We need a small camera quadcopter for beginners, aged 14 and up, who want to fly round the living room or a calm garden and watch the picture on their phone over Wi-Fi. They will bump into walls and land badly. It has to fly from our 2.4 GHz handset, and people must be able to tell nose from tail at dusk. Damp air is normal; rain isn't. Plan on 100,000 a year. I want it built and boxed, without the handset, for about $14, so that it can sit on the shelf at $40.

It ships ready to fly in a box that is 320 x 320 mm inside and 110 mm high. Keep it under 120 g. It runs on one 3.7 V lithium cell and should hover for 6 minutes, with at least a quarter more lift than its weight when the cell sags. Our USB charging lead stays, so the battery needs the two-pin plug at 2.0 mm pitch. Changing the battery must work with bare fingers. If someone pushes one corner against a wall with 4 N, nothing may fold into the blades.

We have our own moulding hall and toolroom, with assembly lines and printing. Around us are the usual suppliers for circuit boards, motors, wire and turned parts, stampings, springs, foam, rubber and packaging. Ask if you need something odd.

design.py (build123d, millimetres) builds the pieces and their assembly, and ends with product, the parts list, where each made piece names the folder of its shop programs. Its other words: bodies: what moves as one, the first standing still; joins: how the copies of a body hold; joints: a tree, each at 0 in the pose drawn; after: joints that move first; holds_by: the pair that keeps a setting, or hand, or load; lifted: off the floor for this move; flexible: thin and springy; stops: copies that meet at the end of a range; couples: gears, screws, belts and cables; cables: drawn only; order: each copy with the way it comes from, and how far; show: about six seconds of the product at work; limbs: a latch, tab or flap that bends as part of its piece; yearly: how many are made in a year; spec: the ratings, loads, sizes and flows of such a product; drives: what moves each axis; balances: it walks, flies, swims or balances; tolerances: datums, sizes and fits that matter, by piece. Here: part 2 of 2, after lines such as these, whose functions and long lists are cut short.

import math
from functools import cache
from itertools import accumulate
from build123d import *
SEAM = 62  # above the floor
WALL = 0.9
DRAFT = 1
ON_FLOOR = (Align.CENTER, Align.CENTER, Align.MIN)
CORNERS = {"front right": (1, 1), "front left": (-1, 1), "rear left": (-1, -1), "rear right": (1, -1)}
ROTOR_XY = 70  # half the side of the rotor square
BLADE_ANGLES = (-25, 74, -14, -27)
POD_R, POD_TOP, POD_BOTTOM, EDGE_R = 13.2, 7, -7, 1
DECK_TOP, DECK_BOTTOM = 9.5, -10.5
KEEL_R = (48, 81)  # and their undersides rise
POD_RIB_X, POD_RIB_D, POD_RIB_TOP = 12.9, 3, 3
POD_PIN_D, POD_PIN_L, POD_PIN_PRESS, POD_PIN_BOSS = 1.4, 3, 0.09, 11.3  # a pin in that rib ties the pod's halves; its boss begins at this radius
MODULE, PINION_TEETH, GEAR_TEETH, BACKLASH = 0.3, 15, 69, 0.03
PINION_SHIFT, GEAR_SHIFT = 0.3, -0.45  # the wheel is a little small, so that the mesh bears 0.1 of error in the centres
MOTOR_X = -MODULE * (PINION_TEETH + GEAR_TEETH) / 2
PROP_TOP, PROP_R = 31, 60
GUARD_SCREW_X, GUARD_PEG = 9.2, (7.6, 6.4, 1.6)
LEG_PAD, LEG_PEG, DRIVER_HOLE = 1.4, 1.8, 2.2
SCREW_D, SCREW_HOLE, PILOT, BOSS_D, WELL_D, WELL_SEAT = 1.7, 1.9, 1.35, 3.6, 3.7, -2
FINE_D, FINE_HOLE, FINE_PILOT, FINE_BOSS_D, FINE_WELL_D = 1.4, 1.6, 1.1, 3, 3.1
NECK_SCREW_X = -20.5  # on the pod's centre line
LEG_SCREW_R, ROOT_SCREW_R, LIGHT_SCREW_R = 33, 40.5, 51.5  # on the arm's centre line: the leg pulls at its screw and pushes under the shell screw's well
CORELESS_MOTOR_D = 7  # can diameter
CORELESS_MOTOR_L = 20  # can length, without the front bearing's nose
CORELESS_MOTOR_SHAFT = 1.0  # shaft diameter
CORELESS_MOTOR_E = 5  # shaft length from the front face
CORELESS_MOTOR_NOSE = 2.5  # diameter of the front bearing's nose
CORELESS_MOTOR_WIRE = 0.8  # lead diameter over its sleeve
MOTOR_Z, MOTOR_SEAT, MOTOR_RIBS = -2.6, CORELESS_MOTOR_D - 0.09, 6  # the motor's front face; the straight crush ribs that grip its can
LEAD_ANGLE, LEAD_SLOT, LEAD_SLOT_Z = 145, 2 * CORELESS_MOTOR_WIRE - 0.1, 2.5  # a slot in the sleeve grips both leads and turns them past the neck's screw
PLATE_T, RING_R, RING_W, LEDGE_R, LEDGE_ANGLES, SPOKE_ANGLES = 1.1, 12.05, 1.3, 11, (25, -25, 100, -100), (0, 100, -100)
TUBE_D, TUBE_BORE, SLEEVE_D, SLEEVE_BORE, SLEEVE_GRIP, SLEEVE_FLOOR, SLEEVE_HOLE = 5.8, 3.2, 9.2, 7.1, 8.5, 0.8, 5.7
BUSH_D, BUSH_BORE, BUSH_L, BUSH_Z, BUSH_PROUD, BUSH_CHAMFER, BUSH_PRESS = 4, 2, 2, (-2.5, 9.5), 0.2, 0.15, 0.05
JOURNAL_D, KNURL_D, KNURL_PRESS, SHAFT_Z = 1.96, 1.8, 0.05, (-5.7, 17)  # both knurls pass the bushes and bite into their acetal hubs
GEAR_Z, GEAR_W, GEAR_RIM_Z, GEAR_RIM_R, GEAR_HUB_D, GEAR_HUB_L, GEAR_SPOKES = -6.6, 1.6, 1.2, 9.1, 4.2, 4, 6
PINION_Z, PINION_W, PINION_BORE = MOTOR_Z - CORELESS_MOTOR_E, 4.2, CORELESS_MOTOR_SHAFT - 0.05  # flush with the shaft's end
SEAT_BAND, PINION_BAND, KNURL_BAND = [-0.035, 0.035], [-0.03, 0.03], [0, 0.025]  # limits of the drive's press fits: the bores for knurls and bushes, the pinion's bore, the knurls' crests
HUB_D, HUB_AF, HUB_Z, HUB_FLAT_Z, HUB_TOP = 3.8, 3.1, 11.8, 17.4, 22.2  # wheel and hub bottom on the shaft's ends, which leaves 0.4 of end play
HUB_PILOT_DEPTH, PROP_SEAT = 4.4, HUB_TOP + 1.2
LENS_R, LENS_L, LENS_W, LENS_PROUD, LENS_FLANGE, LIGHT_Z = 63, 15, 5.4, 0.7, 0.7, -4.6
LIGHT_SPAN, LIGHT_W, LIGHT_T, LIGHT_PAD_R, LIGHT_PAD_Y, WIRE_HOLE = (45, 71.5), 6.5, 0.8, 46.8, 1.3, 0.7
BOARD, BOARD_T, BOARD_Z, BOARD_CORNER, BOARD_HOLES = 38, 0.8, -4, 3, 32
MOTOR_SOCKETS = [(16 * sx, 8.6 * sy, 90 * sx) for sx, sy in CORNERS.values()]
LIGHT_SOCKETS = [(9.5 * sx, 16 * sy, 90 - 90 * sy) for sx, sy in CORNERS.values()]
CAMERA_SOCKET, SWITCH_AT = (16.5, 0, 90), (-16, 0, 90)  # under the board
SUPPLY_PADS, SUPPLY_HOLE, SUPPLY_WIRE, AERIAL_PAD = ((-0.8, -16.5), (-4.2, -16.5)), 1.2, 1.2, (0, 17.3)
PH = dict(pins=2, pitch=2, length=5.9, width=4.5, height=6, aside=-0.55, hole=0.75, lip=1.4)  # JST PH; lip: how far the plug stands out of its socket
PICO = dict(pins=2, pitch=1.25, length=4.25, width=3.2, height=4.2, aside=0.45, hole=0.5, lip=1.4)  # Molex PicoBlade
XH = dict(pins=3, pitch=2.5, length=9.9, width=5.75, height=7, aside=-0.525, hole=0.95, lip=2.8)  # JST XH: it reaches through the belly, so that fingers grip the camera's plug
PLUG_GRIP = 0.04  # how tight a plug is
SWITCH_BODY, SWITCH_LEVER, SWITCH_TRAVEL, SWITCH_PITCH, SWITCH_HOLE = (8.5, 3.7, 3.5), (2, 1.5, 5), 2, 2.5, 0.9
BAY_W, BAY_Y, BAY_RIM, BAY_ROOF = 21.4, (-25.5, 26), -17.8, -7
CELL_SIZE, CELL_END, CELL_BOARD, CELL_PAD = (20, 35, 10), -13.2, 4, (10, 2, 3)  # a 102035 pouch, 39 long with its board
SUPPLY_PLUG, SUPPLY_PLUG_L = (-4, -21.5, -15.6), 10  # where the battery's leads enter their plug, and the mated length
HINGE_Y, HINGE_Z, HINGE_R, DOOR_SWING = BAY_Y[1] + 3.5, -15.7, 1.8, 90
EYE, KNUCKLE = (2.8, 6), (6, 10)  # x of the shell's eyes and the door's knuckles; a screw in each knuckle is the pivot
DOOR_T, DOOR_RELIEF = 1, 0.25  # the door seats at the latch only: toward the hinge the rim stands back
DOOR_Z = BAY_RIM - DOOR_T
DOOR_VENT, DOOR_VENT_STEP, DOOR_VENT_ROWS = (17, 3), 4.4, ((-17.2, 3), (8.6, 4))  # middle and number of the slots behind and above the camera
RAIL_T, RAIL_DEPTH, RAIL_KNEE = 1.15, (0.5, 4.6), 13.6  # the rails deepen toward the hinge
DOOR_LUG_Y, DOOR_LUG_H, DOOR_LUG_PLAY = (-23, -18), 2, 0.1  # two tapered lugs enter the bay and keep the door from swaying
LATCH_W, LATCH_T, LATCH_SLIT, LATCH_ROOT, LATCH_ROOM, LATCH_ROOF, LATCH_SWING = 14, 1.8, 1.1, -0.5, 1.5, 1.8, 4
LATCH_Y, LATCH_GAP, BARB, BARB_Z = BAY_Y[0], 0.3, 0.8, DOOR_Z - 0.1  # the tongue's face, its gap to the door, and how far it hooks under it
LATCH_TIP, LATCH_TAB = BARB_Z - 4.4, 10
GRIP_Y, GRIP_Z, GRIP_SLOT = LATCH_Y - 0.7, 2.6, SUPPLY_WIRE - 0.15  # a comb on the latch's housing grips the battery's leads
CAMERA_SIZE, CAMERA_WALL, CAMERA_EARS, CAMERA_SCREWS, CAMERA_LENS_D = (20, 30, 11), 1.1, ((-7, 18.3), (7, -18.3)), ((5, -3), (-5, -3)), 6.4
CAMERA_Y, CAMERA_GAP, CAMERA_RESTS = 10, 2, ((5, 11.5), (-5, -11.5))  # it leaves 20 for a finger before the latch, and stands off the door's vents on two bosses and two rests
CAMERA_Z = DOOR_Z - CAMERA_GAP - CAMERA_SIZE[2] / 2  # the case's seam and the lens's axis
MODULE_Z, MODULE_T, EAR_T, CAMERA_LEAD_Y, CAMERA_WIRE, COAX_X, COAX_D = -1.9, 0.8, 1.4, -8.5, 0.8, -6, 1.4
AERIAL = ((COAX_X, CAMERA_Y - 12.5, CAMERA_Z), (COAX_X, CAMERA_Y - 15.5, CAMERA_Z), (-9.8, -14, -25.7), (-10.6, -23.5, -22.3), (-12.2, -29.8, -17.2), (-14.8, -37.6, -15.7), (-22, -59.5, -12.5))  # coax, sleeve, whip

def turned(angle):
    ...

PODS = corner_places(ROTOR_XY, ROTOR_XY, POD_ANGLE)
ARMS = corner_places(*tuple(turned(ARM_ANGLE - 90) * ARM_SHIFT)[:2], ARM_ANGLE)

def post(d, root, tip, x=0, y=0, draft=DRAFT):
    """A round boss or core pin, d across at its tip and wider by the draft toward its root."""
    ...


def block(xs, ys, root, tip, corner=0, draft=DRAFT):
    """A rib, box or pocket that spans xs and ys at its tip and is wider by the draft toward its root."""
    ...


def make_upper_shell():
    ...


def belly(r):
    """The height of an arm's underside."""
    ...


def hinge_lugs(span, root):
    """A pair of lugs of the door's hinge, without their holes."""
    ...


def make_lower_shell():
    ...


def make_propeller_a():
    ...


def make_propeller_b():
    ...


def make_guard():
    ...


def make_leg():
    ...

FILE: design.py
def teeth(count, shift):
    """The outline of an involute spur gear of 20 degrees, with a tooth on +x."""
    pressure, pitch = math.radians(20), MODULE * count / 2
    base, tip, root = pitch * math.cos(pressure), pitch + MODULE * (1 + shift), pitch - MODULE * (1.25 - shift)
    involute = lambda r: math.tan(a := math.acos(min(base / r, 1))) - a
    half = lambda r: math.degrees((MODULE * (math.pi / 2 + 2 * shift * math.tan(pressure)) - BACKLASH) / (2 * pitch) + involute(pitch) - involute(r))
    radii, edges = (root, (max(root, base) + tip) / 2, tip), []
    for k in range(count):
        at = 360 * k / count
        rise, fall = ([turned(at + way * half(r)) * r for r in radii] for way in (-1, 1))
        edges += [Edge.make_three_point_arc(*rise), Edge.make_line(rise[2], fall[2]), Edge.make_three_point_arc(*fall[::-1]), Edge.make_line(fall[0], turned(at + 360 / count - half(root)) * root)]
    return Face(Wire(edges))


def make_main_gear():
    with BuildPart() as gear:
        with BuildSketch(Plane.XY.offset(GEAR_RIM_Z)):
            add(teeth(GEAR_TEETH, GEAR_SHIFT))
            Circle(GEAR_RIM_R, mode=Mode.SUBTRACT)
        extrude(amount=GEAR_W)
        with BuildSketch(Plane.XY.offset(GEAR_RIM_Z + 0.2)), PolarLocations(0, GEAR_SPOKES):
            Rectangle(GEAR_RIM_R + 0.3, 1.2, align=(Align.MIN, Align.CENTER))
        extrude(amount=GEAR_W - 0.4)
        Cylinder(GEAR_HUB_D / 2, GEAR_HUB_L, align=ON_FLOOR)
        with Locations((0, 0, GEAR_HUB_L)):
            Hole((KNURL_D - KNURL_PRESS) / 2, GEAR_Z + GEAR_HUB_L - SHAFT_Z[0])
        chamfer(gear.edges().group_by(Axis.Z)[-1], 0.2)
    return gear.part


def make_pinion():
    with BuildPart() as pinion:
        extrude(teeth(PINION_TEETH, PINION_SHIFT), amount=PINION_W)
        with Locations((0, 0, PINION_W)):
            CounterSinkHole(PINION_BORE / 2, PINION_BORE / 2 + 0.15, counter_sink_angle=60)
    return pinion.part


def make_bush():
    with BuildPart() as bush:
        Cylinder(BUSH_D / 2, BUSH_L, align=ON_FLOOR)
        chamfer(bush.edges().filter_by(GeomType.CIRCLE), BUSH_CHAMFER)
        Hole(BUSH_BORE / 2)
    return bush.part


def hub_body(play=0):
    """The propeller's hub from outside, with the two flats that drive it."""
    with BuildPart() as body:
        with Locations((0, 0, HUB_Z)):
            Cylinder((HUB_D + play) / 2, HUB_TOP - HUB_Z, align=ON_FLOOR)
        with Locations((0, 0, HUB_FLAT_Z + 2 * play)), GridLocations(0, HUB_AF + play + 2, 1, 2):
            Box(2 * HUB_D, 2, HUB_TOP - HUB_Z, align=ON_FLOOR, mode=Mode.SUBTRACT)
    return body.part


def make_propeller_hub():
    """Pressed on the shaft's upper knurl; it takes the propeller's screw and rests on the upper bush"""
    bore = KNURL_D - KNURL_PRESS
    with BuildPart() as hub:
        add(hub_body())
        chamfer(hub.edges().group_by(Axis.Z)[-1], 0.3)
        add([post(bore, HUB_Z, SHAFT_Z[1], draft=0), post(bore, HUB_Z, HUB_Z + 0.3, draft=30), post(FINE_PILOT, HUB_TOP, HUB_TOP - HUB_PILOT_DEPTH, draft=0)], mode=Mode.SUBTRACT)
    return hub.part


def shaft_profile(journal=JOURNAL_D):
    """r, z of a plain pin with a knurled seat at each end."""
    (foot, top), seat, shoulder = SHAFT_Z, KNURL_D / 2, GEAR_Z + GEAR_HUB_L
    return [(0, foot), (seat - 0.15, foot), (seat, foot + 0.3), (seat, shoulder), (journal / 2, shoulder + 0.2), (journal / 2, HUB_Z - 0.2), (seat, HUB_Z), (seat, top - 0.3), (seat - 0.15, top), (0, top)]


def make_rotor_shaft():
    with BuildPart() as shaft:
        with BuildSketch(Plane.XZ):
            Polygon(*shaft_profile(), align=None)
        revolve(axis=Axis.Z)
    return shaft.part


def make_carrier():
    """Motor sleeve and shaft tube in one moulding, on a ring that lies between the shells' ledges and ribs; a notch at the pod's pin clocks it"""
    tube_foot, tube_top, sleeve_top = BUSH_Z[0] + BUSH_PROUD, BUSH_Z[1] + BUSH_L - BUSH_PROUD, MOTOR_Z + SLEEVE_GRIP
    with BuildPart() as carrier:
        with BuildSketch(Plane.XY.offset(-PLATE_T)):
            Circle(RING_R)
            Circle(RING_R - RING_W, mode=Mode.SUBTRACT)
            for angle in SPOKE_ANGLES:
                Rectangle(RING_R - 0.5, 1.4, rotation=angle, align=(Align.MIN, Align.CENTER))
            SlotCenterPoint((NECK_SCREW_X / 2, 0), (0, 0), BOSS_D + 0.8)
            with Locations((GUARD_SCREW_X, 0)):
                Circle(BOSS_D / 2 + 1)
            with Locations((POD_PIN_BOSS - 0.15, 0)):
                Rectangle(POD_RIB_D, POD_RIB_D, align=(Align.MIN, Align.CENTER), mode=Mode.SUBTRACT)
        extrude(amount=PLATE_T)
        for d, x, ends in ((TUBE_D, 0, (tube_foot, tube_top)), (SLEEVE_D, MOTOR_X, (MOTOR_Z - SLEEVE_FLOOR, sleeve_top))):
            add([post(d, -PLATE_T / 4, z, x, draft=0.6) for z in ends])
        add([post(BOSS_D, 0, POD_TOP - WALL, GUARD_SCREW_X), block((MOTOR_X + 2, -1), (-PLATE_T / 2, PLATE_T / 2), 0, POD_TOP - 2)])
        add(post(SLEEVE_BORE, sleeve_top, MOTOR_Z, MOTOR_X, draft=0.6), mode=Mode.SUBTRACT)
        with Locations((MOTOR_X, 0)), PolarLocations(MOTOR_SEAT / 2, MOTOR_RIBS, LEAD_ANGLE + 180 / MOTOR_RIBS):
            add(block((-0.1, 0.55), (-0.12, 0.12), MOTOR_Z, sleeve_top, draft=0.6))
        add([post(MOTOR_SEAT, sleeve_top, MOTOR_Z, MOTOR_X, draft=0), post(MOTOR_SEAT, sleeve_top, sleeve_top - 0.5, MOTOR_X, draft=16), post(SLEEVE_HOLE, MOTOR_Z, MOTOR_Z - SLEEVE_FLOOR, MOTOR_X)], mode=Mode.SUBTRACT)
        with Locations(Location((MOTOR_X, 0), LEAD_ANGLE)):
            add(block((1, CORELESS_MOTOR_D), (-LEAD_SLOT / 2, LEAD_SLOT / 2), sleeve_top, LEAD_SLOT_Z, draft=0.6), mode=Mode.SUBTRACT)
        for mouth, shoulder in ((tube_foot, BUSH_Z[0] + BUSH_L), (tube_top, BUSH_Z[1])):
            add([post(BUSH_D - BUSH_PRESS, mouth, shoulder, draft=0), post(BUSH_D - BUSH_PRESS, mouth, mouth + math.copysign(0.3, shoulder - mouth), draft=20)], mode=Mode.SUBTRACT)
        add([post(TUBE_BORE, BUSH_Z[1], BUSH_Z[0] + BUSH_L, draft=0.6), post(PILOT - 0.1, POD_TOP - WALL, 0.5, GUARD_SCREW_X, draft=0.6), post(SCREW_HOLE, 0, -PLATE_T, NECK_SCREW_X)], mode=Mode.SUBTRACT)
    return carrier.part


def make_coreless_motor_can():
    with BuildPart() as can:
        with Locations((0, 0, -CORELESS_MOTOR_L / 2)):
            Cylinder(CORELESS_MOTOR_D / 2, CORELESS_MOTOR_L)
        fillet(can.edges().group_by(Axis.Z)[-1], 0.4)  # drawn can: rounded at the front, rolled over the plastic cap at the rear
        with Locations((0, 0, 0.2)):
            Cylinder(CORELESS_MOTOR_NOSE / 2, 0.6)
        with Locations((0, 0, -CORELESS_MOTOR_L)):
            Cylinder(CORELESS_MOTOR_D / 2 - 0.5, 0.8, mode=Mode.SUBTRACT)  # the rear cap lies 0.4 inside the rim
        with PolarLocations(CORELESS_MOTOR_D * 0.3, 3, 90):
            Hole(0.35, 0.6)  # vent dimples
        with Locations((0, 0, 0.5)):
            Hole(CORELESS_MOTOR_SHAFT / 2 + 0.03, CORELESS_MOTOR_L - 1.5)
    return can.part


def make_coreless_motor_shaft():
    with BuildPart() as shaft:
        with Locations((0, 0, CORELESS_MOTOR_E)):
            Cylinder(CORELESS_MOTOR_SHAFT / 2, CORELESS_MOTOR_E + CORELESS_MOTOR_L - 3, align=(Align.CENTER, Align.CENTER, Align.MAX))
        chamfer(shaft.edges().group_by(Axis.Z)[-1], 0.1)
    return shaft.part


def lens_oval(grow, root, tip):
    return block((LENS_R - LENS_L / 2 - grow, LENS_R + LENS_L / 2 + grow), (-LENS_W / 2 - grow, LENS_W / 2 + grow), root, tip, LENS_W / 2 + grow - 0.3)


def lens_step(grow, lift):
    """An oval that hangs from the light board down to a face which follows the arm's underside, lift above it."""
    ramp = Plane((LENS_R, 0, belly(LENS_R)), z_dir=(DECK_BOTTOM - POD_BOTTOM, 0, KEEL_R[1] - KEEL_R[0]))
    return lens_oval(grow, LIGHT_Z, DECK_BOTTOM - 1).split(ramp.offset(lift))


def make_lens():
    """A tinted cup that drops into the arm's window from inside and is held on its two lugs by the light board"""
    with BuildPart() as lens:
        add(lens_step(LENS_FLANGE, WALL))
        add(block((LENS_R - LENS_L, LENS_R + LENS_L), (-1, 1), LIGHT_Z, DECK_BOTTOM), mode=Mode.INTERSECT)
        add(lens_step(-0.05, -LENS_PROUD))
        add(lens_step(-0.05 - WALL, WALL - LENS_PROUD), mode=Mode.SUBTRACT)
        fillet(lens.faces().sort_by(Axis.Z)[0].edges(), 0.5)
    return lens.part


def make_light_board():
    """It lies with its parts downward: z = 0 is its back, x = 0 its screw"""
    with BuildPart() as board:
        with BuildSketch():
            with Locations((sum(LIGHT_SPAN) / 2 - LIGHT_SCREW_R, 0)):
                RectangleRounded(LIGHT_SPAN[1] - LIGHT_SPAN[0], LIGHT_W, 1)
            Circle(FINE_HOLE / 2, mode=Mode.SUBTRACT)
            with Locations((LIGHT_PAD_R - LIGHT_SCREW_R, 0)), GridLocations(0, 2 * LIGHT_PAD_Y, 1, 2):
                Circle(WIRE_HOLE / 2, mode=Mode.SUBTRACT)
        extrude(amount=LIGHT_T)
    return board.part


def make_flight_board():
    legs = [*((at, PH) for at in MOTOR_SOCKETS), *((at, PICO) for at in LIGHT_SOCKETS), (CAMERA_SOCKET, XH), (SWITCH_AT, dict(pins=3, pitch=SWITCH_PITCH, hole=SWITCH_HOLE))]
    with BuildPart() as board:
        with BuildSketch():
            RectangleRounded(BOARD, BOARD, BOARD_CORNER)
            with GridLocations(BOARD_HOLES, BOARD_HOLES, 2, 2):
                Circle(FINE_HOLE / 2, mode=Mode.SUBTRACT)
            for (x, y, angle), kind in legs:
                with Locations(Location((x, y), angle)), GridLocations(kind["pitch"], 0, kind["pins"], 1):
                    Circle(kind["hole"] / 2, mode=Mode.SUBTRACT)
            for places, d in ((SUPPLY_PADS, SUPPLY_HOLE), ((AERIAL_PAD,), WIRE_HOLE)):
                with Locations(*places):
                    Circle(d / 2, mode=Mode.SUBTRACT)
        extrude(amount=BOARD_T)
    return board.part


def socket(pins, pitch, length, width, height, aside, hole, **_):
    """An upright board socket with a keyway"""
    with BuildPart() as body:
        with Locations((0, aside, 0)):
            Box(length, width, height, align=ON_FLOOR)
        with Locations((0, aside, 1)):
            Box(length - 0.9, width - 0.9, height, align=ON_FLOOR, mode=Mode.SUBTRACT)
        with Locations((0, aside + width / 2, 2)):
            Box(1, 1.2, height, align=ON_FLOOR, mode=Mode.SUBTRACT)
        with GridLocations(pitch, 0, pins, 1):
            add(post(hole - 0.15, 0, -2.2, draft=0))
    return body.part


def plug(length, width, height, aside, lip, **_):
    """The crimp housing that fits it"""
    with BuildPart() as body:
        with Locations((0, aside, 1)):
            Box(length - 0.9 + PLUG_GRIP, width - 0.9 + PLUG_GRIP, height - 1, align=ON_FLOOR)
        with Locations((0, aside + width / 2 - 0.4, 2.1)):
            Box(0.9, 0.8, height - 2.1, align=ON_FLOOR)
        with Locations((0, aside, height)):
            Box(length, width, lip, align=ON_FLOOR)
    return body.part


def make_switch_body():
    length, width, height = SWITCH_BODY
    with BuildPart() as body:
        Box(length - 0.4, width - 0.4, height, align=ON_FLOOR)
        with Locations((0, 0, 0.8)):
            Box(length, width, height - 0.8, align=ON_FLOOR)  # steel frame folded round the base
        with Locations((0, 0, height)):
            Box(SWITCH_LEVER[0] + SWITCH_TRAVEL + 0.2, SWITCH_LEVER[1] + 0.2, 2, mode=Mode.SUBTRACT)
        with Locations((0, 0, -1.2)), GridLocations(SWITCH_PITCH, 0, 3, 1):
            Box(0.6, 0.4, 4)
    return body.part


def make_switch_lever():
    with BuildPart() as lever:
        with Locations((-SWITCH_TRAVEL / 2, 0, SWITCH_BODY[2] - 0.95)):
            Box(*SWITCH_LEVER[:2], SWITCH_LEVER[2] + 0.95, align=ON_FLOOR)
    return lever.part


def make_cell():
    width, length, thick = CELL_SIZE
    with BuildPart() as cell:
        with Locations((0, CELL_BOARD + length / 2, 0)):
            Box(width, length, thick, align=ON_FLOOR)
        fillet(cell.edges().filter_by(Axis.Y), 0.25 * thick)
        fillet(cell.faces().sort_by(Axis.Y)[-1].edges(), 0.8)
    return cell.part


def make_cell_board():
    """The protection board and the tabs under their tape"""
    with BuildPart() as board:
        with Locations((0, CELL_BOARD / 2, 0.4)):
            Box(CELL_SIZE[0] - 0.2, CELL_BOARD, CELL_SIZE[2] - 1, align=ON_FLOOR)
        fillet(board.edges().filter_by(Axis.Y), 1.2)
    return board.part


def make_cell_pad():
    """Foam between the rib and the cell's board, drawn as squeezed"""
    with BuildPart() as pad:
        Box(*CELL_PAD, align=(Align.CENTER, Align.MAX, Align.MAX))
    return pad.part


def make_battery_plug(less=0):
    """Two poles at 2 mm pitch; two cut corners key it"""
    with BuildPart() as body:
        with BuildSketch(Plane.YZ) as section:
            Rectangle(5 - less, 3 - less)
            chamfer(section.vertices().group_by(Axis.Y)[-1], 0.7)
        extrude(amount=SUPPLY_PLUG_L - 2.5)
        Box(2.5, 6.2, 4.2, align=(Align.MIN, Align.CENTER, Align.CENTER))
    return body.part


def make_battery_socket():
    with BuildPart() as body:
        with Locations((SUPPLY_PLUG_L, 0, 0)):
            Box(SUPPLY_PLUG_L - 2.5, 6.2, 4.2, align=(Align.MAX, Align.CENTER, Align.CENTER))
        add(make_battery_plug(PLUG_GRIP), mode=Mode.SUBTRACT)
    return body.part


def hinge_bore(d, span=(-KNUCKLE[1], KNUCKLE[1])):
    return Solid.make_cylinder(d / 2, span[1] - span[0], Plane((span[0], HINGE_Y, HINGE_Z), z_dir=(1, 0, 0)))


def door_lug():
    with BuildPart() as lug:
        half = (DOOR_LUG_Y[1] - DOOR_LUG_Y[0]) / 2
        add(block((-1.3, -0.04), (-half, half), BAY_RIM, BAY_RIM + DOOR_LUG_H))
        chamfer(lug.edges().group_by(Axis.Z)[-1].sort_by(Axis.X)[-1], 0.7)
    return lug.part


def make_door():
    """Hinged at the front, with two rails, two lugs that centre it in the bay, and bosses and rests for the camera; its heel meets the belly when it is open"""
    half, heel, end = BAY_W / 2 + WALL, HINGE_Y + DECK_BOTTOM - HINGE_Z, LATCH_Y + LATCH_GAP
    with BuildPart() as door:
        with BuildSketch(Plane.YZ):
            Polygon(*((y, DOOR_Z - depth) for y, depth in ((end, 0), (end, RAIL_DEPTH[0]), (RAIL_KNEE, RAIL_DEPTH[1]), (HINGE_Y - 1, RAIL_DEPTH[1]), (heel, WALL), (heel, 0))), align=None)
        extrude(amount=half, both=True)
        with GridLocations(BAY_W + 0.3, 0, 2, 1):
            add(block((-RAIL_T / 2, RAIL_T / 2), (end + 2, heel - 1.2), DOOR_Z, DOOR_Z - RAIL_DEPTH[1], 0.3), mode=Mode.INTERSECT)
        with BuildSketch(Plane.XY.offset(DOOR_Z)):
            with Locations((0, (end + heel) / 2)):
                RectangleRounded(2 * half, heel - end, 1)
            for y, count in DOOR_VENT_ROWS:
                with Locations((0, y)), GridLocations(0, DOOR_VENT_STEP, 1, count):
                    SlotOverall(*DOOR_VENT, mode=Mode.SUBTRACT)
        extrude(amount=DOOR_T)
        with Locations((0, sum(DOOR_LUG_Y) / 2)), PolarLocations(BAY_W / 2 - DOOR_LUG_PLAY, 2):
            add(door_lug())
        add(block((0.7 - half, half - 0.7), (HINGE_Y - 4, heel), DOOR_Z, DOOR_Z - WALL, 1, draft=0))
        add(hinge_lugs(KNUCKLE, BAY_RIM - 0.2))
        add(hinge_bore(PILOT), mode=Mode.SUBTRACT)
        with Locations((0, CAMERA_Y)), Locations(*CAMERA_RESTS):
            add(post(2, DOOR_Z, DOOR_Z - CAMERA_GAP))
        with Locations((0, CAMERA_Y)), Locations(*CAMERA_EARS):
            add(post(FINE_BOSS_D, DOOR_Z, CAMERA_Z + EAR_T))
            add(post(FINE_PILOT - 0.05, CAMERA_Z + EAR_T, DOOR_Z - 1, draft=0.6), mode=Mode.SUBTRACT)
    return door.part


def camera_cup(side, wall=0):
    """Half of the camera's case about its seam, or with a wall the room in it."""
    width, length, height = CAMERA_SIZE
    with BuildPart() as cup:
        with BuildSketch():
            RectangleRounded(width - 2 * wall, length - 2 * wall, 3 - wall)
        extrude(amount=height / 2 - wall, dir=(0, 0, side), taper=1.5 * DRAFT)
        fillet(cup.faces().sort_by(Axis.Z)[-(side > 0)].edges(), 2 - wall)
    return cup.part


def camera_ports():
    """Lens, coax and lead pass between the case's halves, which grip the last two."""
    width, length, _ = CAMERA_SIZE
    rounds = [rod((x, y - 2, 0), (x, y + 2, 0), d) for x, y, d in ((0, length / 2, CAMERA_LENS_D + 0.3), (COAX_X, -length / 2, COAX_D - 0.06))]
    return [*rounds, Solid.make_box(4, 3.6 * CAMERA_WIRE, 0.9 * CAMERA_WIRE, Plane((width / 2 - 2, CAMERA_LEAD_Y - 1.8 * CAMERA_WIRE, -0.45 * CAMERA_WIRE)))]


def make_camera_lid():
    roof = CAMERA_SIZE[2] / 2 - CAMERA_WALL
    with BuildPart() as lid:
        add(camera_cup(1))
        with BuildSketch():
            for x, y in CAMERA_EARS:
                SlotCenterPoint((x, y - math.copysign(3, y)), (x, y), FINE_BOSS_D + 1)
            with Locations(*CAMERA_EARS):
                Circle(FINE_HOLE / 2, mode=Mode.SUBTRACT)
        extrude(amount=EAR_T)
        add([camera_cup(1, CAMERA_WALL), *camera_ports()], mode=Mode.SUBTRACT)
        with Locations(*CAMERA_SCREWS):
            add(post(FINE_BOSS_D, roof, MODULE_Z + MODULE_T))
            add(post(FINE_PILOT - 0.05, MODULE_Z + MODULE_T, roof - 0.3, draft=0.6), mode=Mode.SUBTRACT)
    return lid.part


def make_camera_base():
    bottom = -CAMERA_SIZE[2] / 2
    with BuildPart() as base:
        add(camera_cup(-1))
        add([camera_cup(-1, CAMERA_WALL), *camera_ports()], mode=Mode.SUBTRACT)
        with Locations(*CAMERA_SCREWS):
            add(post(FINE_WELL_D + 2 * WALL, bottom + CAMERA_WALL, MODULE_Z))
            add([post(FINE_WELL_D, bottom, MODULE_Z - PLATE_T), post(FINE_HOLE, MODULE_Z - PLATE_T, MODULE_Z)], mode=Mode.SUBTRACT)
        with Locations((0, -9.4, bottom), (0, 4, bottom)), GridLocations(2.8, 0, 5, 1):
            add(block((-0.8, 0.8), (-2.9, 2.9), 0, CAMERA_WALL), mode=Mode.SUBTRACT)  # air comes in at the front and leaves under the radio
    return base.part


def make_camera_module():
    """Board, sensor block, lens, and the radio's can, which faces the floor's vents and away from the cell"""
    with BuildPart() as module:
        with BuildSketch(Plane.XY.offset(MODULE_Z)):
            with Locations((0, -3.5)):
                RectangleRounded(CAMERA_SIZE[0] - 3.4, 20, 1)
            with Locations(*CAMERA_SCREWS):
                Circle(FINE_HOLE / 2, mode=Mode.SUBTRACT)
        extrude(amount=MODULE_T)
        with Locations((0, -9.7, MODULE_Z - 2.2)):
            Box(14, 7, 2.2, align=ON_FLOOR)
        with Locations((COAX_X, AERIAL[0][1] - CAMERA_Y + 1.5, MODULE_Z + MODULE_T)):
            Box(3, 3, 2.2, align=ON_FLOOR)  # the coax's terminal
        with Locations((6.3, CAMERA_LEAD_Y, MODULE_Z + MODULE_T)):
            Box(4, 5.5, 2.2, align=ON_FLOOR)  # the lead's terminal
        with Locations((0, 9, 0)):
            Box(8, 5, 8)
        with Locations(Plane((0, CAMERA_SIZE[1] / 2 + 1, 0), z_dir=(0, -1, 0))):
            Cylinder(CAMERA_LENS_D / 2, 5, align=ON_FLOOR)
            Cone(CAMERA_LENS_D / 2 - 0.7, 1, 0.8, align=ON_FLOOR, mode=Mode.SUBTRACT)
    return module.part


def rod(a, b, d):
    return Solid.make_cylinder(d / 2, (Vector(b) - Vector(a)).length, Plane(a, z_dir=Vector(b) - Vector(a)))


def make_aerial_sleeve():
    """The camera's coax and the shrunk-on sleeve of its dipole."""
    start, end = Vector(AERIAL[-3]), Vector(AERIAL[-2])
    with BuildPart() as sleeve:
        path = Wire([Edge.make_line(*AERIAL[:2]), Edge.make_spline([Vector(p) for p in AERIAL[1:-2]], [Vector(0, -1, 0), (end - start).normalized()])])
        sweep(Face(Wire.make_circle(COAX_D / 2, Plane(AERIAL[0], z_dir=(0, -1, 0)))), path)
        add([rod(start, start + (end - start) * 0.7, 4.6), rod(start + (end - start) * 0.7, end, 3.4)])
    return sleeve.part


def make_aerial_whip():
    with BuildPart() as whip:
        add(rod(*AERIAL[-2:], 0.7))
        add(make_aerial_sleeve(), mode=Mode.SUBTRACT)
    return whip.part


def make_receiver_aerial():
    """A quarter wave of stiff wire that stands in the flight board and bends into the nose"""
    height, reach, bend = 9, 21, 4
    with BuildPart() as aerial:
        with BuildLine(Plane.YZ):
            FilletPolyline((0, -0.5), (0, height), (reach, height), radius=bend)
        with BuildSketch(Plane.XY.offset(-0.5)):
            Circle(WIRE_HOLE / 2 - 0.05)
        sweep()
    return aerial.part


def screw(d, head, height, point, length):
    """A pan head tapping screw with a cross recess."""
    with BuildPart() as body:
        with BuildSketch(Plane.XZ) as side:
            Polygon((0, -length), (0.15, -length), (d / 2, point - length), (d / 2, 0), (head / 2, 0), (head / 2, height), (0, height), align=None)
            fillet(side.vertices().group_by(Axis.X)[-1].sort_by(Axis.Y)[-1], height / 2)
        revolve(axis=Axis.Z)
        with BuildSketch(Plane.XY.offset(height)):
            Rectangle(d + 0.1, 0.45)
            Rectangle(0.45, d + 0.1)
        extrude(amount=-0.8, mode=Mode.SUBTRACT)
    return body.part


def tapping_screw(length):
    return screw(SCREW_D, 3.2, 1.4, 1.35, length)


def placed(at, x=0, y=0, z=0, flip=False):
    """A place in a pod's or an arm's frame, in the product; flip turns the piece over."""
    return Pos(0, 0, SEAM) * at * Location((x, y, z), (180 * flip, 0, 0))


def on_board(x, y, angle, under=False):
    return Pos(x, y, SEAM + BOARD_Z + BOARD_T * (not under)) * Rot(0, 0, angle) * Rot(180 * under, 0, 0)


CRAFT = Location()
ROTORS = [Location((sx * ROTOR_XY, sy * ROTOR_XY, 0), (0, 0, angle)) for (sx, sy), angle in zip(CORNERS.values(), BLADE_ANGLES)]
BOARD_SCREWS = [(sx * BOARD_HOLES / 2, sy * BOARD_HOLES / 2) for sx, sy in CORNERS.values()]

if __name__ == "__main__":
    carrier, bush, hub, gear, shaft, pinion = make_carrier(), make_bush(), make_propeller_hub(), make_main_gear(), make_rotor_shaft(), make_pinion()
    can, spindle, guard, leg, lens, light = make_coreless_motor_can(), make_coreless_motor_shaft(), make_guard(), make_leg(), make_lens(), make_light_board()
    prop_a, prop_b = make_propeller_a(), make_propeller_b()
    short_screw, long_screw, fine_screw = tapping_screw(6), tapping_screw(7), screw(FINE_D, 2.7, 1.15, 1.1, 5)
    motor_socket, motor_plug, light_socket, light_plug = socket(**PH), plug(**PH), socket(**PICO), plug(**PICO)
    assembly = Compound(children=[
        placed(CRAFT) * make_lower_shell(),  # Lower shell-1
        placed(CRAFT) * make_upper_shell(),  # Upper shell-1
        *[placed(at) * carrier for at in PODS],  # Motor carrier
        *[placed(at, z=z) * bush for z in BUSH_Z for at in PODS],  # Bush
        *[placed(at, MOTOR_X, z=MOTOR_Z, flip=True) * can for at in PODS],  # Motor can
        *[placed(at, MOTOR_X, z=MOTOR_Z, flip=True) * spindle for at in PODS],  # Motor shaft
        *[placed(at, MOTOR_X, z=PINION_Z) * Rot(0, 0, 180 / PINION_TEETH * (1 - GEAR_TEETH % 2)) * pinion for at in PODS],  # Pinion
        *[placed(at, z=GEAR_Z) * gear for at in PODS],  # Main gear
        *[placed(at) * shaft for at in ROTORS],  # Rotor shaft
        *[placed(at) * hub for at in ROTORS],  # Propeller hub
        *[placed(at, z=PROP_TOP) * prop_a for at in ROTORS[0::2]],  # Propeller A
        *[placed(at, z=PROP_TOP) * prop_b for at in ROTORS[1::2]],  # Propeller B
        *[placed(at, z=PROP_SEAT) * fine_screw for at in ROTORS],  # Propeller screw
        *[placed(at) * guard for at in PODS],  # Guard
        *[placed(at, GUARD_SCREW_X, z=POD_TOP + PLATE_T) * short_screw for at in PODS],  # Guard screw
        *[placed(at) * leg for at in ARMS],  # Leg
        *[placed(at, LEG_SCREW_R, z=DECK_BOTTOM - LEG_PAD, flip=True) * long_screw for at in ARMS],  # Leg screw
        *[placed(at, NECK_SCREW_X, z=WELL_SEAT, flip=True) * short_screw for at in PODS],  # Shell screw
        *[placed(at, ROOT_SCREW_R, z=WELL_SEAT, flip=True) * short_screw for at in ARMS],  # Shell screw
        *[placed(at) * lens for at in ARMS[:2]],  # Front lens
        *[placed(at) * lens for at in ARMS[2:]],  # Rear lens
        *[placed(at, LIGHT_SCREW_R, z=LIGHT_Z + LIGHT_T, flip=True) * light for at in ARMS],  # Light board
        *[placed(at, LIGHT_SCREW_R, z=LIGHT_Z + LIGHT_T) * fine_screw for at in ARMS],  # Light screw
        placed(CRAFT, z=BOARD_Z) * make_flight_board(),  # Flight board-1
        placed(CRAFT, *AERIAL_PAD, BOARD_Z) * make_receiver_aerial(),  # Receiver aerial-1
        *[placed(CRAFT, x, y, BOARD_Z + BOARD_T) * fine_screw for x, y in BOARD_SCREWS],  # Board screw
        *[on_board(*at) * motor_socket for at in MOTOR_SOCKETS],  # Motor socket
        *[on_board(*at) * motor_plug for at in MOTOR_SOCKETS],  # Motor plug
        *[on_board(*at) * light_socket for at in LIGHT_SOCKETS],  # Light socket
        *[on_board(*at) * light_plug for at in LIGHT_SOCKETS],  # Light plug
        on_board(*CAMERA_SOCKET, True) * socket(**XH),  # Camera socket-1
        on_board(*CAMERA_SOCKET, True) * plug(**XH),  # Camera plug-1
        on_board(*SWITCH_AT, True) * make_switch_body(),  # Switch body-1
        on_board(*SWITCH_AT, True) * make_switch_lever(),  # Switch lever-1
        placed(CRAFT, 0, CELL_END, BAY_RIM + 0.05) * make_cell(),  # Battery cell-1
        placed(CRAFT, 0, CELL_END, BAY_RIM + 0.05) * make_cell_board(),  # Battery protection-1
        placed(CRAFT, 0, CELL_END, BAY_ROOF - 1.5) * make_cell_pad(),  # Battery pad-1
        placed(CRAFT, *SUPPLY_PLUG) * make_battery_plug(),  # Battery plug-1
        placed(CRAFT, *SUPPLY_PLUG) * make_battery_socket(),  # Battery socket-1
        placed(CRAFT) * make_door(),  # Battery door-1
        *[placed(CRAFT, side * (KNUCKLE[1] - 0.1), HINGE_Y, HINGE_Z) * Rot(0, 90 * side, 0) * long_screw for side in (1, -1)],  # Hinge screw
        placed(CRAFT, 0, CAMERA_Y, CAMERA_Z) * make_camera_lid(),  # Camera lid-1
        placed(CRAFT, 0, CAMERA_Y, CAMERA_Z) * make_camera_base(),  # Camera base-1
        placed(CRAFT, 0, CAMERA_Y, CAMERA_Z) * make_camera_module(),  # Camera module-1
        placed(CRAFT) * make_aerial_sleeve(),  # Camera aerial sleeve-1
        placed(CRAFT) * make_aerial_whip(),  # Camera aerial whip-1
        *[placed(CRAFT, x, CAMERA_Y + y, CAMERA_Z + MODULE_Z - PLATE_T, flip=True) * fine_screw for x, y in CAMERA_SCREWS],  # Camera case screw
        *[placed(CRAFT, x, CAMERA_Y + y, CAMERA_Z, flip=True) * fine_screw for x, y in CAMERA_EARS],  # Camera mount screw
    ])


def spot(at, x, y, z):
    return [round(v, 3) for v in placed(at, x, y, z).position]


def way(at, x, y, z):
    return [round(v, 3) for v in (placed(at, x, y, z).position - placed(at).position).normalized()]


def lead(d, colour, *legs):
    """A wire through (frame, place, direction) points; a fourth item names a body other than the airframe."""
    return {"d": d, "finish": f"{colour} plastic", "through": [[leg[3] if len(leg) > 3 else "airframe", spot(leg[0], *leg[1]), way(leg[0], *leg[2])] for leg in legs]}


def motor_lead(k, side, colour):
    """From the brush cap over the can's rim, down inside the motor cap, through the sleeve's slot, along the arm and over into the plug."""
    (sx, sy), pod, arm = list(CORNERS.values())[k], PODS[k], ARMS[k]
    hand, back, (x, y, _), can = sx * sy, MOTOR_Z + CORELESS_MOTOR_L - 0.4, MOTOR_SOCKETS[k], PODS[k] * Location((MOTOR_X, 0), LEAD_ANGLE)
    y, top = y + sy * side * PH["pitch"] / 2, BOARD_Z + BOARD_T + PH["height"] + PH["lip"]
    v, down, bend = side * hand, (CORELESS_MOTOR_D + CORELESS_MOTOR_WIRE) / 2 + 0.03, 3 * CORELESS_MOTOR_WIRE + 0.05
    pair = -v * CORELESS_MOTOR_WIRE / 2
    return lead(CORELESS_MOTOR_WIRE, colour, (can, (down - 2 * bend, -v, back), (0, 0, 1)), (can, (down - bend, -0.7 * v, back + bend), (1, 0.12 * v, 0)), (can, (down, pair, back), (0, 0, -1)),
                (can, (down, pair, 3.2 + bend), (0, 0, -1)), (can, (down + bend, pair, 3.2), (1, 0, 0)), (pod, (NECK_SCREW_X, 4.2 + 0.4 * v, 3.2), (-1, 0, 0)), (arm, (66, 1 + 0.5 * v, 3), (-1, -0.2, 0)),
                (arm, (ROOT_SCREW_R, hand * (side * 0.5 - 4), 4), (-1, -0.1 * hand, 0.1)), (arm, (33, hand * (side * 0.6 - 4.4), 5.6), (-1, 0, 0.2)), (CRAFT, (x + sx * 2.3, y + sy * 1.2, top + 2.6), (-sx, -0.55 * sy, 0)), (CRAFT, (x, y, top), (0, 0, -1)))


def light_lead(k, side, colour):
    (sx, sy), arm, (x, y, _) = list(CORNERS.values())[k], ARMS[k], LIGHT_SOCKETS[k]
    hand, top = sx * sy, BOARD_Z + BOARD_T + PICO["height"] + PICO["lip"]
    x += sx * side * PICO["pitch"] / 2
    return lead(0.6, colour, (arm, (LIGHT_PAD_R, -hand * side * LIGHT_PAD_Y, LIGHT_Z + LIGHT_T), (0, 0, 1)), (arm, (44.3, hand * (2.2 - side * 0.7), 0.4), (-1, 0.7 * hand, 0.6)), (arm, (ROOT_SCREW_R, hand * (3.8 - side * 0.5), 1.8), (-1, 0.2 * hand, 0.2)), (arm, (33, hand * (4.6 - side * 0.6), 3), (-1, 0.1 * hand, 0.25)),
                (CRAFT, (x + sx * 2.5, y + sy * (1.2 - side * 0.3), top + 2.7), (-sx, -0.5 * sy, 0)), (CRAFT, (x, y, top), (0, 0, -1)))

def battery_leads(side, colour):
    """From the cell, 30 long, over its plug and back into it; from the socket in a loop under the cabin, which lets it follow the cell out of the bay, and through the comb to the board."""
    (x, y, z), (pad_x, pad_y) = SUPPLY_PLUG, SUPPLY_PADS[side < 0]
    y, start, board, rise, radius = y + side, 7 - 0.8 * side, BOARD_Z + BOARD_T, x + SUPPLY_PLUG_L + 3.7, 3 * SUPPLY_WIRE + 0.1
    return [lead(SUPPLY_WIRE, colour, (CRAFT, (start, CELL_END, -9.6), (0, -1, 0)), (CRAFT, (start, y + 4, -9.4), (0, -1, 0.05)), (CRAFT, (start - 4, y, -8.4), (-1, 0, 0.3)),
                 (CRAFT, (x - 0.3, y, z + 7.4), (-1, 0, 0)), (CRAFT, (x - 4, y, z + 3.7), (0, 0, -1)), (CRAFT, (x - 0.3, y, z), (1, 0, 0)), (CRAFT, (x, y, z), (1, 0, 0))),
            lead(SUPPLY_WIRE, colour, (CRAFT, (x + SUPPLY_PLUG_L, y, z), (1, 0, 0)), (CRAFT, (rise, y, z + 3.7), (0, 0, 1)), (CRAFT, (rise, y, 8), (0, 0, 1)),
                 (CRAFT, ((rise + pad_x) / 2, (y + GRIP_Y - radius) / 2 - 0.4, 14.2 - 0.8 * side), (pad_x - rise, GRIP_Y - radius - y, 0)), (CRAFT, (pad_x, GRIP_Y - 0.6 - radius, GRIP_Z + radius), (0, 0, -1)),
                 (CRAFT, (pad_x, GRIP_Y - 0.6, GRIP_Z), (0, 1, 0)), (CRAFT, (pad_x, pad_y - radius - 1, GRIP_Z), (0, 1, 0)), (CRAFT, (pad_x, pad_y, board + 1), (0, 0, -1)), (CRAFT, (pad_x, pad_y, board), (0, 0, -1)))]


def camera_lead(side, colour):
    """It hangs in a loop under the belly, long enough for the door to open."""
    (x, y, _), port = CAMERA_SOCKET, CAMERA_Y + CAMERA_LEAD_Y + 0.9 * side
    return lead(CAMERA_WIRE, colour, (CRAFT, (x, y + side * XH["pitch"], BOARD_Z - XH["height"] - XH["lip"]), (0, 0, -1)), (CRAFT, (20, 3 + 0.9 * side, -23), (0.1, 0.4, -1)), (CRAFT, (20, 12 + 0.9 * side, -38.5), (0, 0, -1)),
                (CRAFT, (17 - 0.7 * side, 6.5 + 0.6 * side, -47), (-0.6, -0.8, 0)), (CRAFT, (14.5, port, -38), (0, 0, 1), "door"), (CRAFT, (14.5, port, CAMERA_Z - 3.6), (0, 0, 1), "door"),
                (CRAFT, (CAMERA_SIZE[0] / 2 + 0.9, port, CAMERA_Z), (-1, 0, 0), "door"), (CRAFT, (8.3, port, CAMERA_Z), (-1, 0, 0), "door"))


def every(name, count=4, first=1):
    return [f"{name}-{n}" for n in range(first, first + count)]


def drive_steps(n):
    """One rotor drive, built on the bench."""
    return [{"put": [f"Motor carrier-{n}"]}, {"put": [f"Bush-{n}"], "from": DOWN, "travel": 8}, {"put": [f"Bush-{n + 4}"], "from": UP, "travel": 8},
            {"group": f"motor {n}", "steps": [{"put": [f"Motor can-{n}", f"Motor shaft-{n}"]}, {"put": [f"Pinion-{n}"], "from": DOWN, "travel": 8}]}, {"put": [f"@motor {n}"], "from": UP, "travel": 20},
            {"group": f"wheel {n}", "steps": [{"put": [f"Main gear-{n}"]}, {"put": [f"Rotor shaft-{n}"], "from": UP, "travel": 8}]}, {"put": [f"@wheel {n}"], "from": DOWN, "travel": 26},
            {"put": [f"Propeller hub-{n}"], "from": UP, "travel": 10}]


UP, DOWN = [0, 0, 1], [0, 0, -1]
PROPELLERS = ["Propeller A-1", "Propeller B-1", "Propeller A-2", "Propeller B-2"]
LENSES = every("Front lens", 2) + every("Rear lens", 2)
CAMERA_UNIT = ["Camera module-1", "Camera aerial sleeve-1", "Camera aerial whip-1"]
MOTOR = "coreless motor 7 x 20, shaft 1, 3.7 V, 48000 rpm"
SWITCH = "slide switch SPDT, 8.5 x 3.7, 2 mm travel, lever 5"
BATTERY = "lithium polymer pouch cell 102035, 3.7 V, 500 mAh, 25C, with protection board and thermistor, leads"
CAMERA = "Wi-Fi camera module 640 x 480, 2.4 GHz, 3.7 V 0.9 W, with sleeve aerial"
WHITE = "white plastic"

product = {
    "name": "Camera quadcopter",
    "yearly": 100000,
    "pieces": {
        "Lower shell": {"folder": "lower_shell", "material": "ABS", "finish": WHITE},
        "Upper shell": {"folder": "upper_shell", "material": "ABS", "finish": WHITE},
        "Battery door": {"folder": "battery_door", "material": "ABS", "finish": WHITE},
        "Motor carrier": {"folder": "motor_carrier", "material": "ABS", "finish": WHITE},
        "Pinion": {"folder": "pinion", "material": "PA6", "finish": WHITE},
        "Main gear": {"folder": "main_gear", "material": "acetal (POM)", "finish": WHITE},
        "Rotor shaft": {"folder": "rotor_shaft", "material": "stainless steel 304", "finish": "steel"},
        "Propeller hub": {"folder": "propeller_hub", "material": "acetal (POM)", "finish": WHITE},
        "Propeller A": {"folder": "propeller_a", "material": "PP", "finish": "#ececf6 plastic"},
        "Propeller B": {"folder": "propeller_b", "material": "PP", "finish": "#ececf6 plastic"},
        "Guard": {"folder": "guard", "material": "PP", "finish": WHITE},
        "Leg": {"folder": "leg", "material": "PP", "finish": WHITE},
        "Front lens": {"folder": "lens", "material": "PS", "finish": "#f4a070 plastic"},
        "Rear lens": {"folder": "lens", "material": "PS", "finish": "#8fd8b0 plastic"},
        "Camera lid": {"folder": "camera_lid", "material": "ABS", "finish": WHITE},
        "Camera base": {"folder": "camera_base", "material": "ABS", "finish": WHITE},
        "Flight board": {"folder": "flight_board", "material": "FR4", "finish": "green plastic"},
        "Light board": {"folder": "light_board", "material": "FR4", "finish": "white plastic"},
        "Bush": {"bought": "sintered bronze bush 2 x 4 x 2", "material": "sintered bronze SINT-A50, oil-soaked", "finish": "bronze", "grams": 0.12},
        "Motor can": {"bought": MOTOR, "material": "steel, nickel plated", "finish": "nickel", "grams": 3.31},
        "Motor shaft": {"bought": MOTOR, "material": "stainless steel", "finish": "steel", "grams": 0.18},
        "Switch body": {"bought": SWITCH, "material": "zinc steel", "finish": "zinc steel", "grams": 0.24},
        "Switch lever": {"bought": SWITCH, "material": "pom", "finish": "black plastic", "grams": 0.04},
        "Battery cell": {"bought": BATTERY, "material": "foil pouch, lithium polymer", "finish": "silver foil", "grams": 13.2},
        "Battery protection": {"bought": BATTERY, "material": "circuit board under polyimide tape", "finish": "yellow tape", "grams": 0.5},
        "Battery pad": {"bought": "self-adhesive foam pad 10 x 3, 3 thick", "material": "foam", "finish": "black rubber", "grams": 0.01},
        "Battery plug": {"bought": "battery plug, 2 poles, 2.0 mm pitch, 9 A, keyed", "material": "PA6", "finish": WHITE, "grams": 0.2},
        "Battery socket": {"bought": "in-line battery socket, 2 poles, 2.0 mm pitch, 9 A, keyed", "material": "PA6", "finish": WHITE, "grams": 0.2},
        "Motor socket": {"bought": "board socket JST B2B-PH-K, 2 poles, 2 A", "material": "PA6", "finish": WHITE, "grams": 0.12},
        "Motor plug": {"bought": "plug JST PHR-2, 2 poles, 2 A", "material": "PA6", "finish": WHITE, "grams": 0.08},
        "Light socket": {"bought": "board socket PicoBlade 53047-0210, 2 poles, 1 A", "material": "PA6", "finish": WHITE, "grams": 0.05},
        "Light plug": {"bought": "plug PicoBlade 51021-0200, 2 poles, 1 A", "material": "PA6", "finish": WHITE, "grams": 0.03},
        "Camera socket": {"bought": "board socket JST B3B-XH-A, 3 poles, 3 A", "material": "PA6", "finish": WHITE, "grams": 0.28},
        "Camera plug": {"bought": "plug JST XHP-3, 3 poles, 3 A", "material": "PA6", "finish": WHITE, "grams": 0.2},
        "Camera module": {"bought": CAMERA, "material": "circuit board with lens", "finish": "black plastic", "grams": 2.6},
        "Camera aerial sleeve": {"bought": CAMERA, "material": "coax and brass tube under shrink sleeve", "finish": "black plastic", "grams": 0.5},
        "Camera aerial whip": {"bought": CAMERA, "material": "copper wire in PTFE", "finish": WHITE, "grams": 0.03, "flexible": True},
        "Receiver aerial": {"bought": "insulated solid wire 0.6 x 29, quarter wave at 2.4 GHz", "material": "copper wire in PTFE", "finish": WHITE, "grams": 0.03},
        "Propeller screw": {"bought": f"TAPPING {FINE_D}x5", "finish": "blackened steel"},
        **{name: {"bought": f"TAPPING {FINE_D}x5"} for name in ("Board screw", "Light screw", "Camera case screw", "Camera mount screw")},
        **{name: {"bought": f"TAPPING {SCREW_D}x{length}"} for name, length in (("Shell screw", 6), ("Guard screw", 6), ("Hinge screw", 7), ("Leg screw", 7))},
    },
    "bodies": {
        "airframe": ["Lower shell-1"],
        **{f"{name} rotor": [PROPELLERS[n - 1], f"Propeller screw-{n}", f"Rotor shaft-{n}", f"Main gear-{n}", f"Propeller hub-{n}"] for n, name in enumerate(CORNERS, 1)},
        **{f"{name} motor": [f"Motor shaft-{n}", f"Pinion-{n}"] for n, name in enumerate(CORNERS, 1)},
        "door": ["Battery door-1", *every("Hinge screw", 2), "Camera lid-1", "Camera base-1", *CAMERA_UNIT, *every("Camera case screw", 2), *every("Camera mount screw", 2)],
        "switch": ["Switch lever-1"],
    },
    # The plugs are pushed in by hand and held by their contacts and ribs
    "joins": [
        *[[f"{a}-{n + more}", f"{b}-{n}", "press"] for n in range(1, 5) for a, more, b in (("Bush", 0, "Motor carrier"), ("Bush", 4, "Motor carrier"), ("Motor can", 0, "Motor carrier"), ("Pinion", 0, "Motor shaft"), ("Main gear", 0, "Rotor shaft"), ("Propeller hub", 0, "Rotor shaft"), ("Motor plug", 0, "Motor socket"), ("Light plug", 0, "Light socket"))],
        *[[part, "Flight board-1", "solder"] for part in (*every("Motor socket"), *every("Light socket"), "Camera socket-1", "Switch body-1", "Receiver aerial-1")],
        ["Camera plug-1", "Camera socket-1", "press"], ["Battery plug-1", "Battery socket-1", "press"],
        ["Upper shell-1", "Lower shell-1", "press"], ["Battery pad-1", "Lower shell-1", "glue"],
    ],
    # The drive's press fits are tight over their whole bands; their core pins are ground to size after the first shots. The nylon pinions are gauged and pressed on once they have taken up their moisture.
    "tolerances": {
        "Pinion": {"features": [{"at": [0, 0, PINION_W / 2], "size": PINION_BAND}]},
        "Main gear": {"features": [{"at": [0, 0, GEAR_HUB_L - 1], "d": KNURL_D - KNURL_PRESS, "size": SEAT_BAND}]},
        "Propeller hub": {"features": [{"at": [0, 0, SHAFT_Z[1] - 1], "size": SEAT_BAND}]},
        "Rotor shaft": {"features": [{"at": [KNURL_D / 2, 0, z], "size": KNURL_BAND} for z in (SHAFT_Z[0] + 1, SHAFT_Z[1] - 1)]},
        "Motor carrier": {"features": [{"at": [0, 0, z + BUSH_L / 2], "d": BUSH_D - BUSH_PRESS, "size": SEAT_BAND} for z in BUSH_Z]},
    },
    "joints": [
        *[{"name": f"{name} rotor", "type": "hinge", "on": "airframe", "moves": f"{name} rotor", "at": spot(at, 0, 0, 0), "axis": UP} for name, at in zip(CORNERS, PODS)],
        *[{"name": f"{name} motor", "type": "hinge", "on": "airframe", "moves": f"{name} motor", "at": spot(at, MOTOR_X, 0, MOTOR_Z), "axis": UP} for name, at in zip(CORNERS, PODS)],
        {"name": "door", "type": "hinge", "on": "airframe", "moves": "door", "at": spot(CRAFT, 0, HINGE_Y, HINGE_Z), "axis": [1, 0, 0], "range": [0, DOOR_SWING], "after": {"latch": LATCH_SWING}, "lifted": True, "holds_by": ["Battery door-1", "Lower shell-1"]},
        {"name": "switch", "type": "slide", "on": "airframe", "moves": "switch", "at": spot(CRAFT, *SWITCH_AT[:2], BOARD_Z - SWITCH_BODY[2]), "axis": [0, 1, 0], "range": [0, SWITCH_TRAVEL]},
    ],
    "limbs": [{"name": "latch", "of": "Lower shell-1", "box": [[-(LATCH_W + LATCH_SLIT) / 2, LATCH_Y - LATCH_T - 0.6, LATCH_TIP - 1], [(LATCH_W + LATCH_SLIT) / 2, LATCH_Y + 1.3, LATCH_ROOT - 0.1]], "at": spot(CRAFT, 0, LATCH_Y - 0.8, LATCH_ROOT - 0.1), "axis": [-1, 0, 0], "range": [0, LATCH_SWING]}],
    "stops": [{"joint": "door", "at": at, "between": ["Battery door-1", "Lower shell-1"]} for at in (0, DOOR_SWING)],
    "couples": [{"follows": f"{name} motor", "drive": f"{name} rotor", "ratio": -GEAR_TEETH / PINION_TEETH, "between": [f"Pinion-{n}", f"Main gear-{n}"]} for n, name in enumerate(CORNERS, 1)],
    # At the rotor, with 0.8 ohm in motor and leads: 3.3 mN m at 5,880 rpm and 1.3 A in hover. With the cell sagging to 3.6 V,
    # full throttle gives 4.2 mN m at 6,600 rpm and 1.54 A, which lifts 1.26 times the weight at 109 g.
    "drives": [{"joint": f"{name} rotor", "by": [f"Motor can-{n}", f"Motor shaft-{n}"], "rated": 0.0033, "peak": 0.0042, "speed": 39600, "brake": False} for n, name in enumerate(CORNERS, 1)],
    "balances": True,
    # Rails. VBAT: the cell, 3.7 V, 4.7 A in hover, 6.6 A at full throttle and 8 A at most, through its protection board, the 9 A plug, two leads to J1 and the resettable fuse F1.
    #   VSW: VBAT behind the slide switch SW1, 0.4 A. +3V0: regulator U4 from VSW, 30 mA, for controller U1, gyro U2 and receiver U3.
    # Motors 1 to 4: VBAT and the 5.7 A MOSFETs Q1 to Q4 with their freewheel diodes, at J2 to J5, two leads each. No brakes or encoders.
    #   Red and white go to VBAT. Seen from its shaft's end, a motor with red and blue leads turns clockwise: pinion down, it drives the clockwise rotors,
    #   front left and rear right. The anticlockwise motors, with white and black leads, drive front right and rear left.
    #   A blocked motor would draw 4.4 to 5.2 A. U1 reads each one's current at its 20 milliohm shunt, shortens the pulses to keep it under 1.9 A rms
    #   (the plugs bear 2 A), and cuts all four after 0.3 s at that limit, until the throttle is closed: the can warms by under 1 K.
    #   On a fresh cell U1 also shortens the pulses so that no motor gets more than 3.6 V on average: full throttle then draws 1.6 A, not 1.8 A.
    # Light boards 1 to 4: VSW and Q5, 25 mA each, at J6 to J9, two leads each. Camera: VSW, ground and shutter, 0.25 A, at J10, three leads.
    # Stop: with SW1 open the controller is dead and resistors hold the four gates low; the battery's plug cuts everything.
    "cables": [
        *[motor_lead(k, side, colour) for k in range(4) for side, colour in zip((1, -1), (("white", "black"), ("blue", "red"))[k % 2])],
        *[light_lead(k, side, colour) for k in range(4) for side, colour in zip((1, -1), (("red", "black"), ("black", "red"))[k % 2])],
        *battery_leads(1, "red"), *battery_leads(-1, "black"),
        *[camera_lead(side, colour) for side, colour in ((-1, "black"), (0, "red"), (1, "yellow"))],
    ],
    "order": [
        {"put": ["Lower shell-1"]}, {"put": ["Battery pad-1"], "path": [[0, 2, 0], [0, 0, -10]]},
        {"put": LENSES, "from": UP, "travel": 15}, {"put": every("Light board"), "from": UP, "travel": 15}, {"put": every("Light screw"), "from": UP, "travel": 15},
        *[step for n in range(1, 5) for step in ({"group": f"drive {n}", "steps": drive_steps(n)}, {"put": [f"@drive {n}"], "from": UP, "travel": 15})],
        {"group": "board", "steps": [{"put": ["Flight board-1"]}, {"put": [*every("Motor socket"), *every("Light socket"), "Receiver aerial-1"], "from": UP, "travel": 6},
                                     {"put": ["Camera socket-1"], "from": DOWN, "travel": 6}, {"put": ["Switch body-1", "Switch lever-1"], "from": DOWN, "travel": 6}]},
        {"put": ["@board"], "from": UP, "travel": 25}, {"put": every("Board screw"), "from": UP, "travel": 15},
        {"put": every("Motor plug") + every("Light plug"), "from": UP, "travel": 12},
        {"put": ["Upper shell-1"], "from": UP, "travel": 30}, {"put": every("Shell screw", 8), "from": DOWN, "travel": 20},
        {"put": every("Guard"), "from": UP, "travel": 25}, {"put": every("Guard screw"), "from": UP, "travel": 20},
        {"put": PROPELLERS, "from": UP, "travel": 20}, {"put": every("Propeller screw"), "from": UP, "travel": 15},
        # The battery's socket comes with the board, on its leads, and the battery goes in last, through the open door
        {"put": ["Battery cell-1", "Battery protection-1"], "from": DOWN, "travel": 15},
        {"group": "battery plug", "steps": [{"put": ["Battery socket-1"]}, {"put": ["Battery plug-1"], "from": [-1, 0, 0], "travel": 8}]}, {"put": ["@battery plug"], "from": DOWN, "travel": 10},
        {"put": ["Battery door-1"], "path": [[0, BARB + 0.2, 0], [0, 0, -18]]}, *[{"put": [f"Hinge screw-{n}"], "from": [side, 0, 0], "travel": 10} for n, side in ((1, 1), (2, -1))],
        {"group": "camera", "steps": [{"put": ["Camera lid-1"]}, {"put": CAMERA_UNIT, "from": DOWN, "travel": 12}, {"put": ["Camera base-1"], "from": DOWN, "travel": 12}, {"put": every("Camera case screw", 2), "from": DOWN, "travel": 12}]},
        {"put": ["@camera"], "from": DOWN, "travel": 15}, {"put": every("Camera mount screw", 2), "from": DOWN, "travel": 15}, {"put": ["Camera plug-1"], "from": DOWN, "travel": 12},
        {"put": every("Leg"), "from": DOWN, "travel": 10}, {"put": every("Leg screw"), "from": DOWN, "travel": 15},
    ],
    "show": [
        {"move": {"switch": SWITCH_TRAVEL}, "seconds": 0.5}, {"light": True, "seconds": 0.5},
        {"move": {f"{name} rotor": 360 * sx * sy for name, (sx, sy) in CORNERS.items()}, "seconds": 1.5},
        {"move": {f"{name} rotor": 2520 * sx * sy for name, (sx, sy) in CORNERS.items()}, "seconds": 3.5, "steady": True},
    ],
    "spec": {"size": [280, 280, None], "grams": 109, "volts": 3.7, "run_hours": 0.1},
}
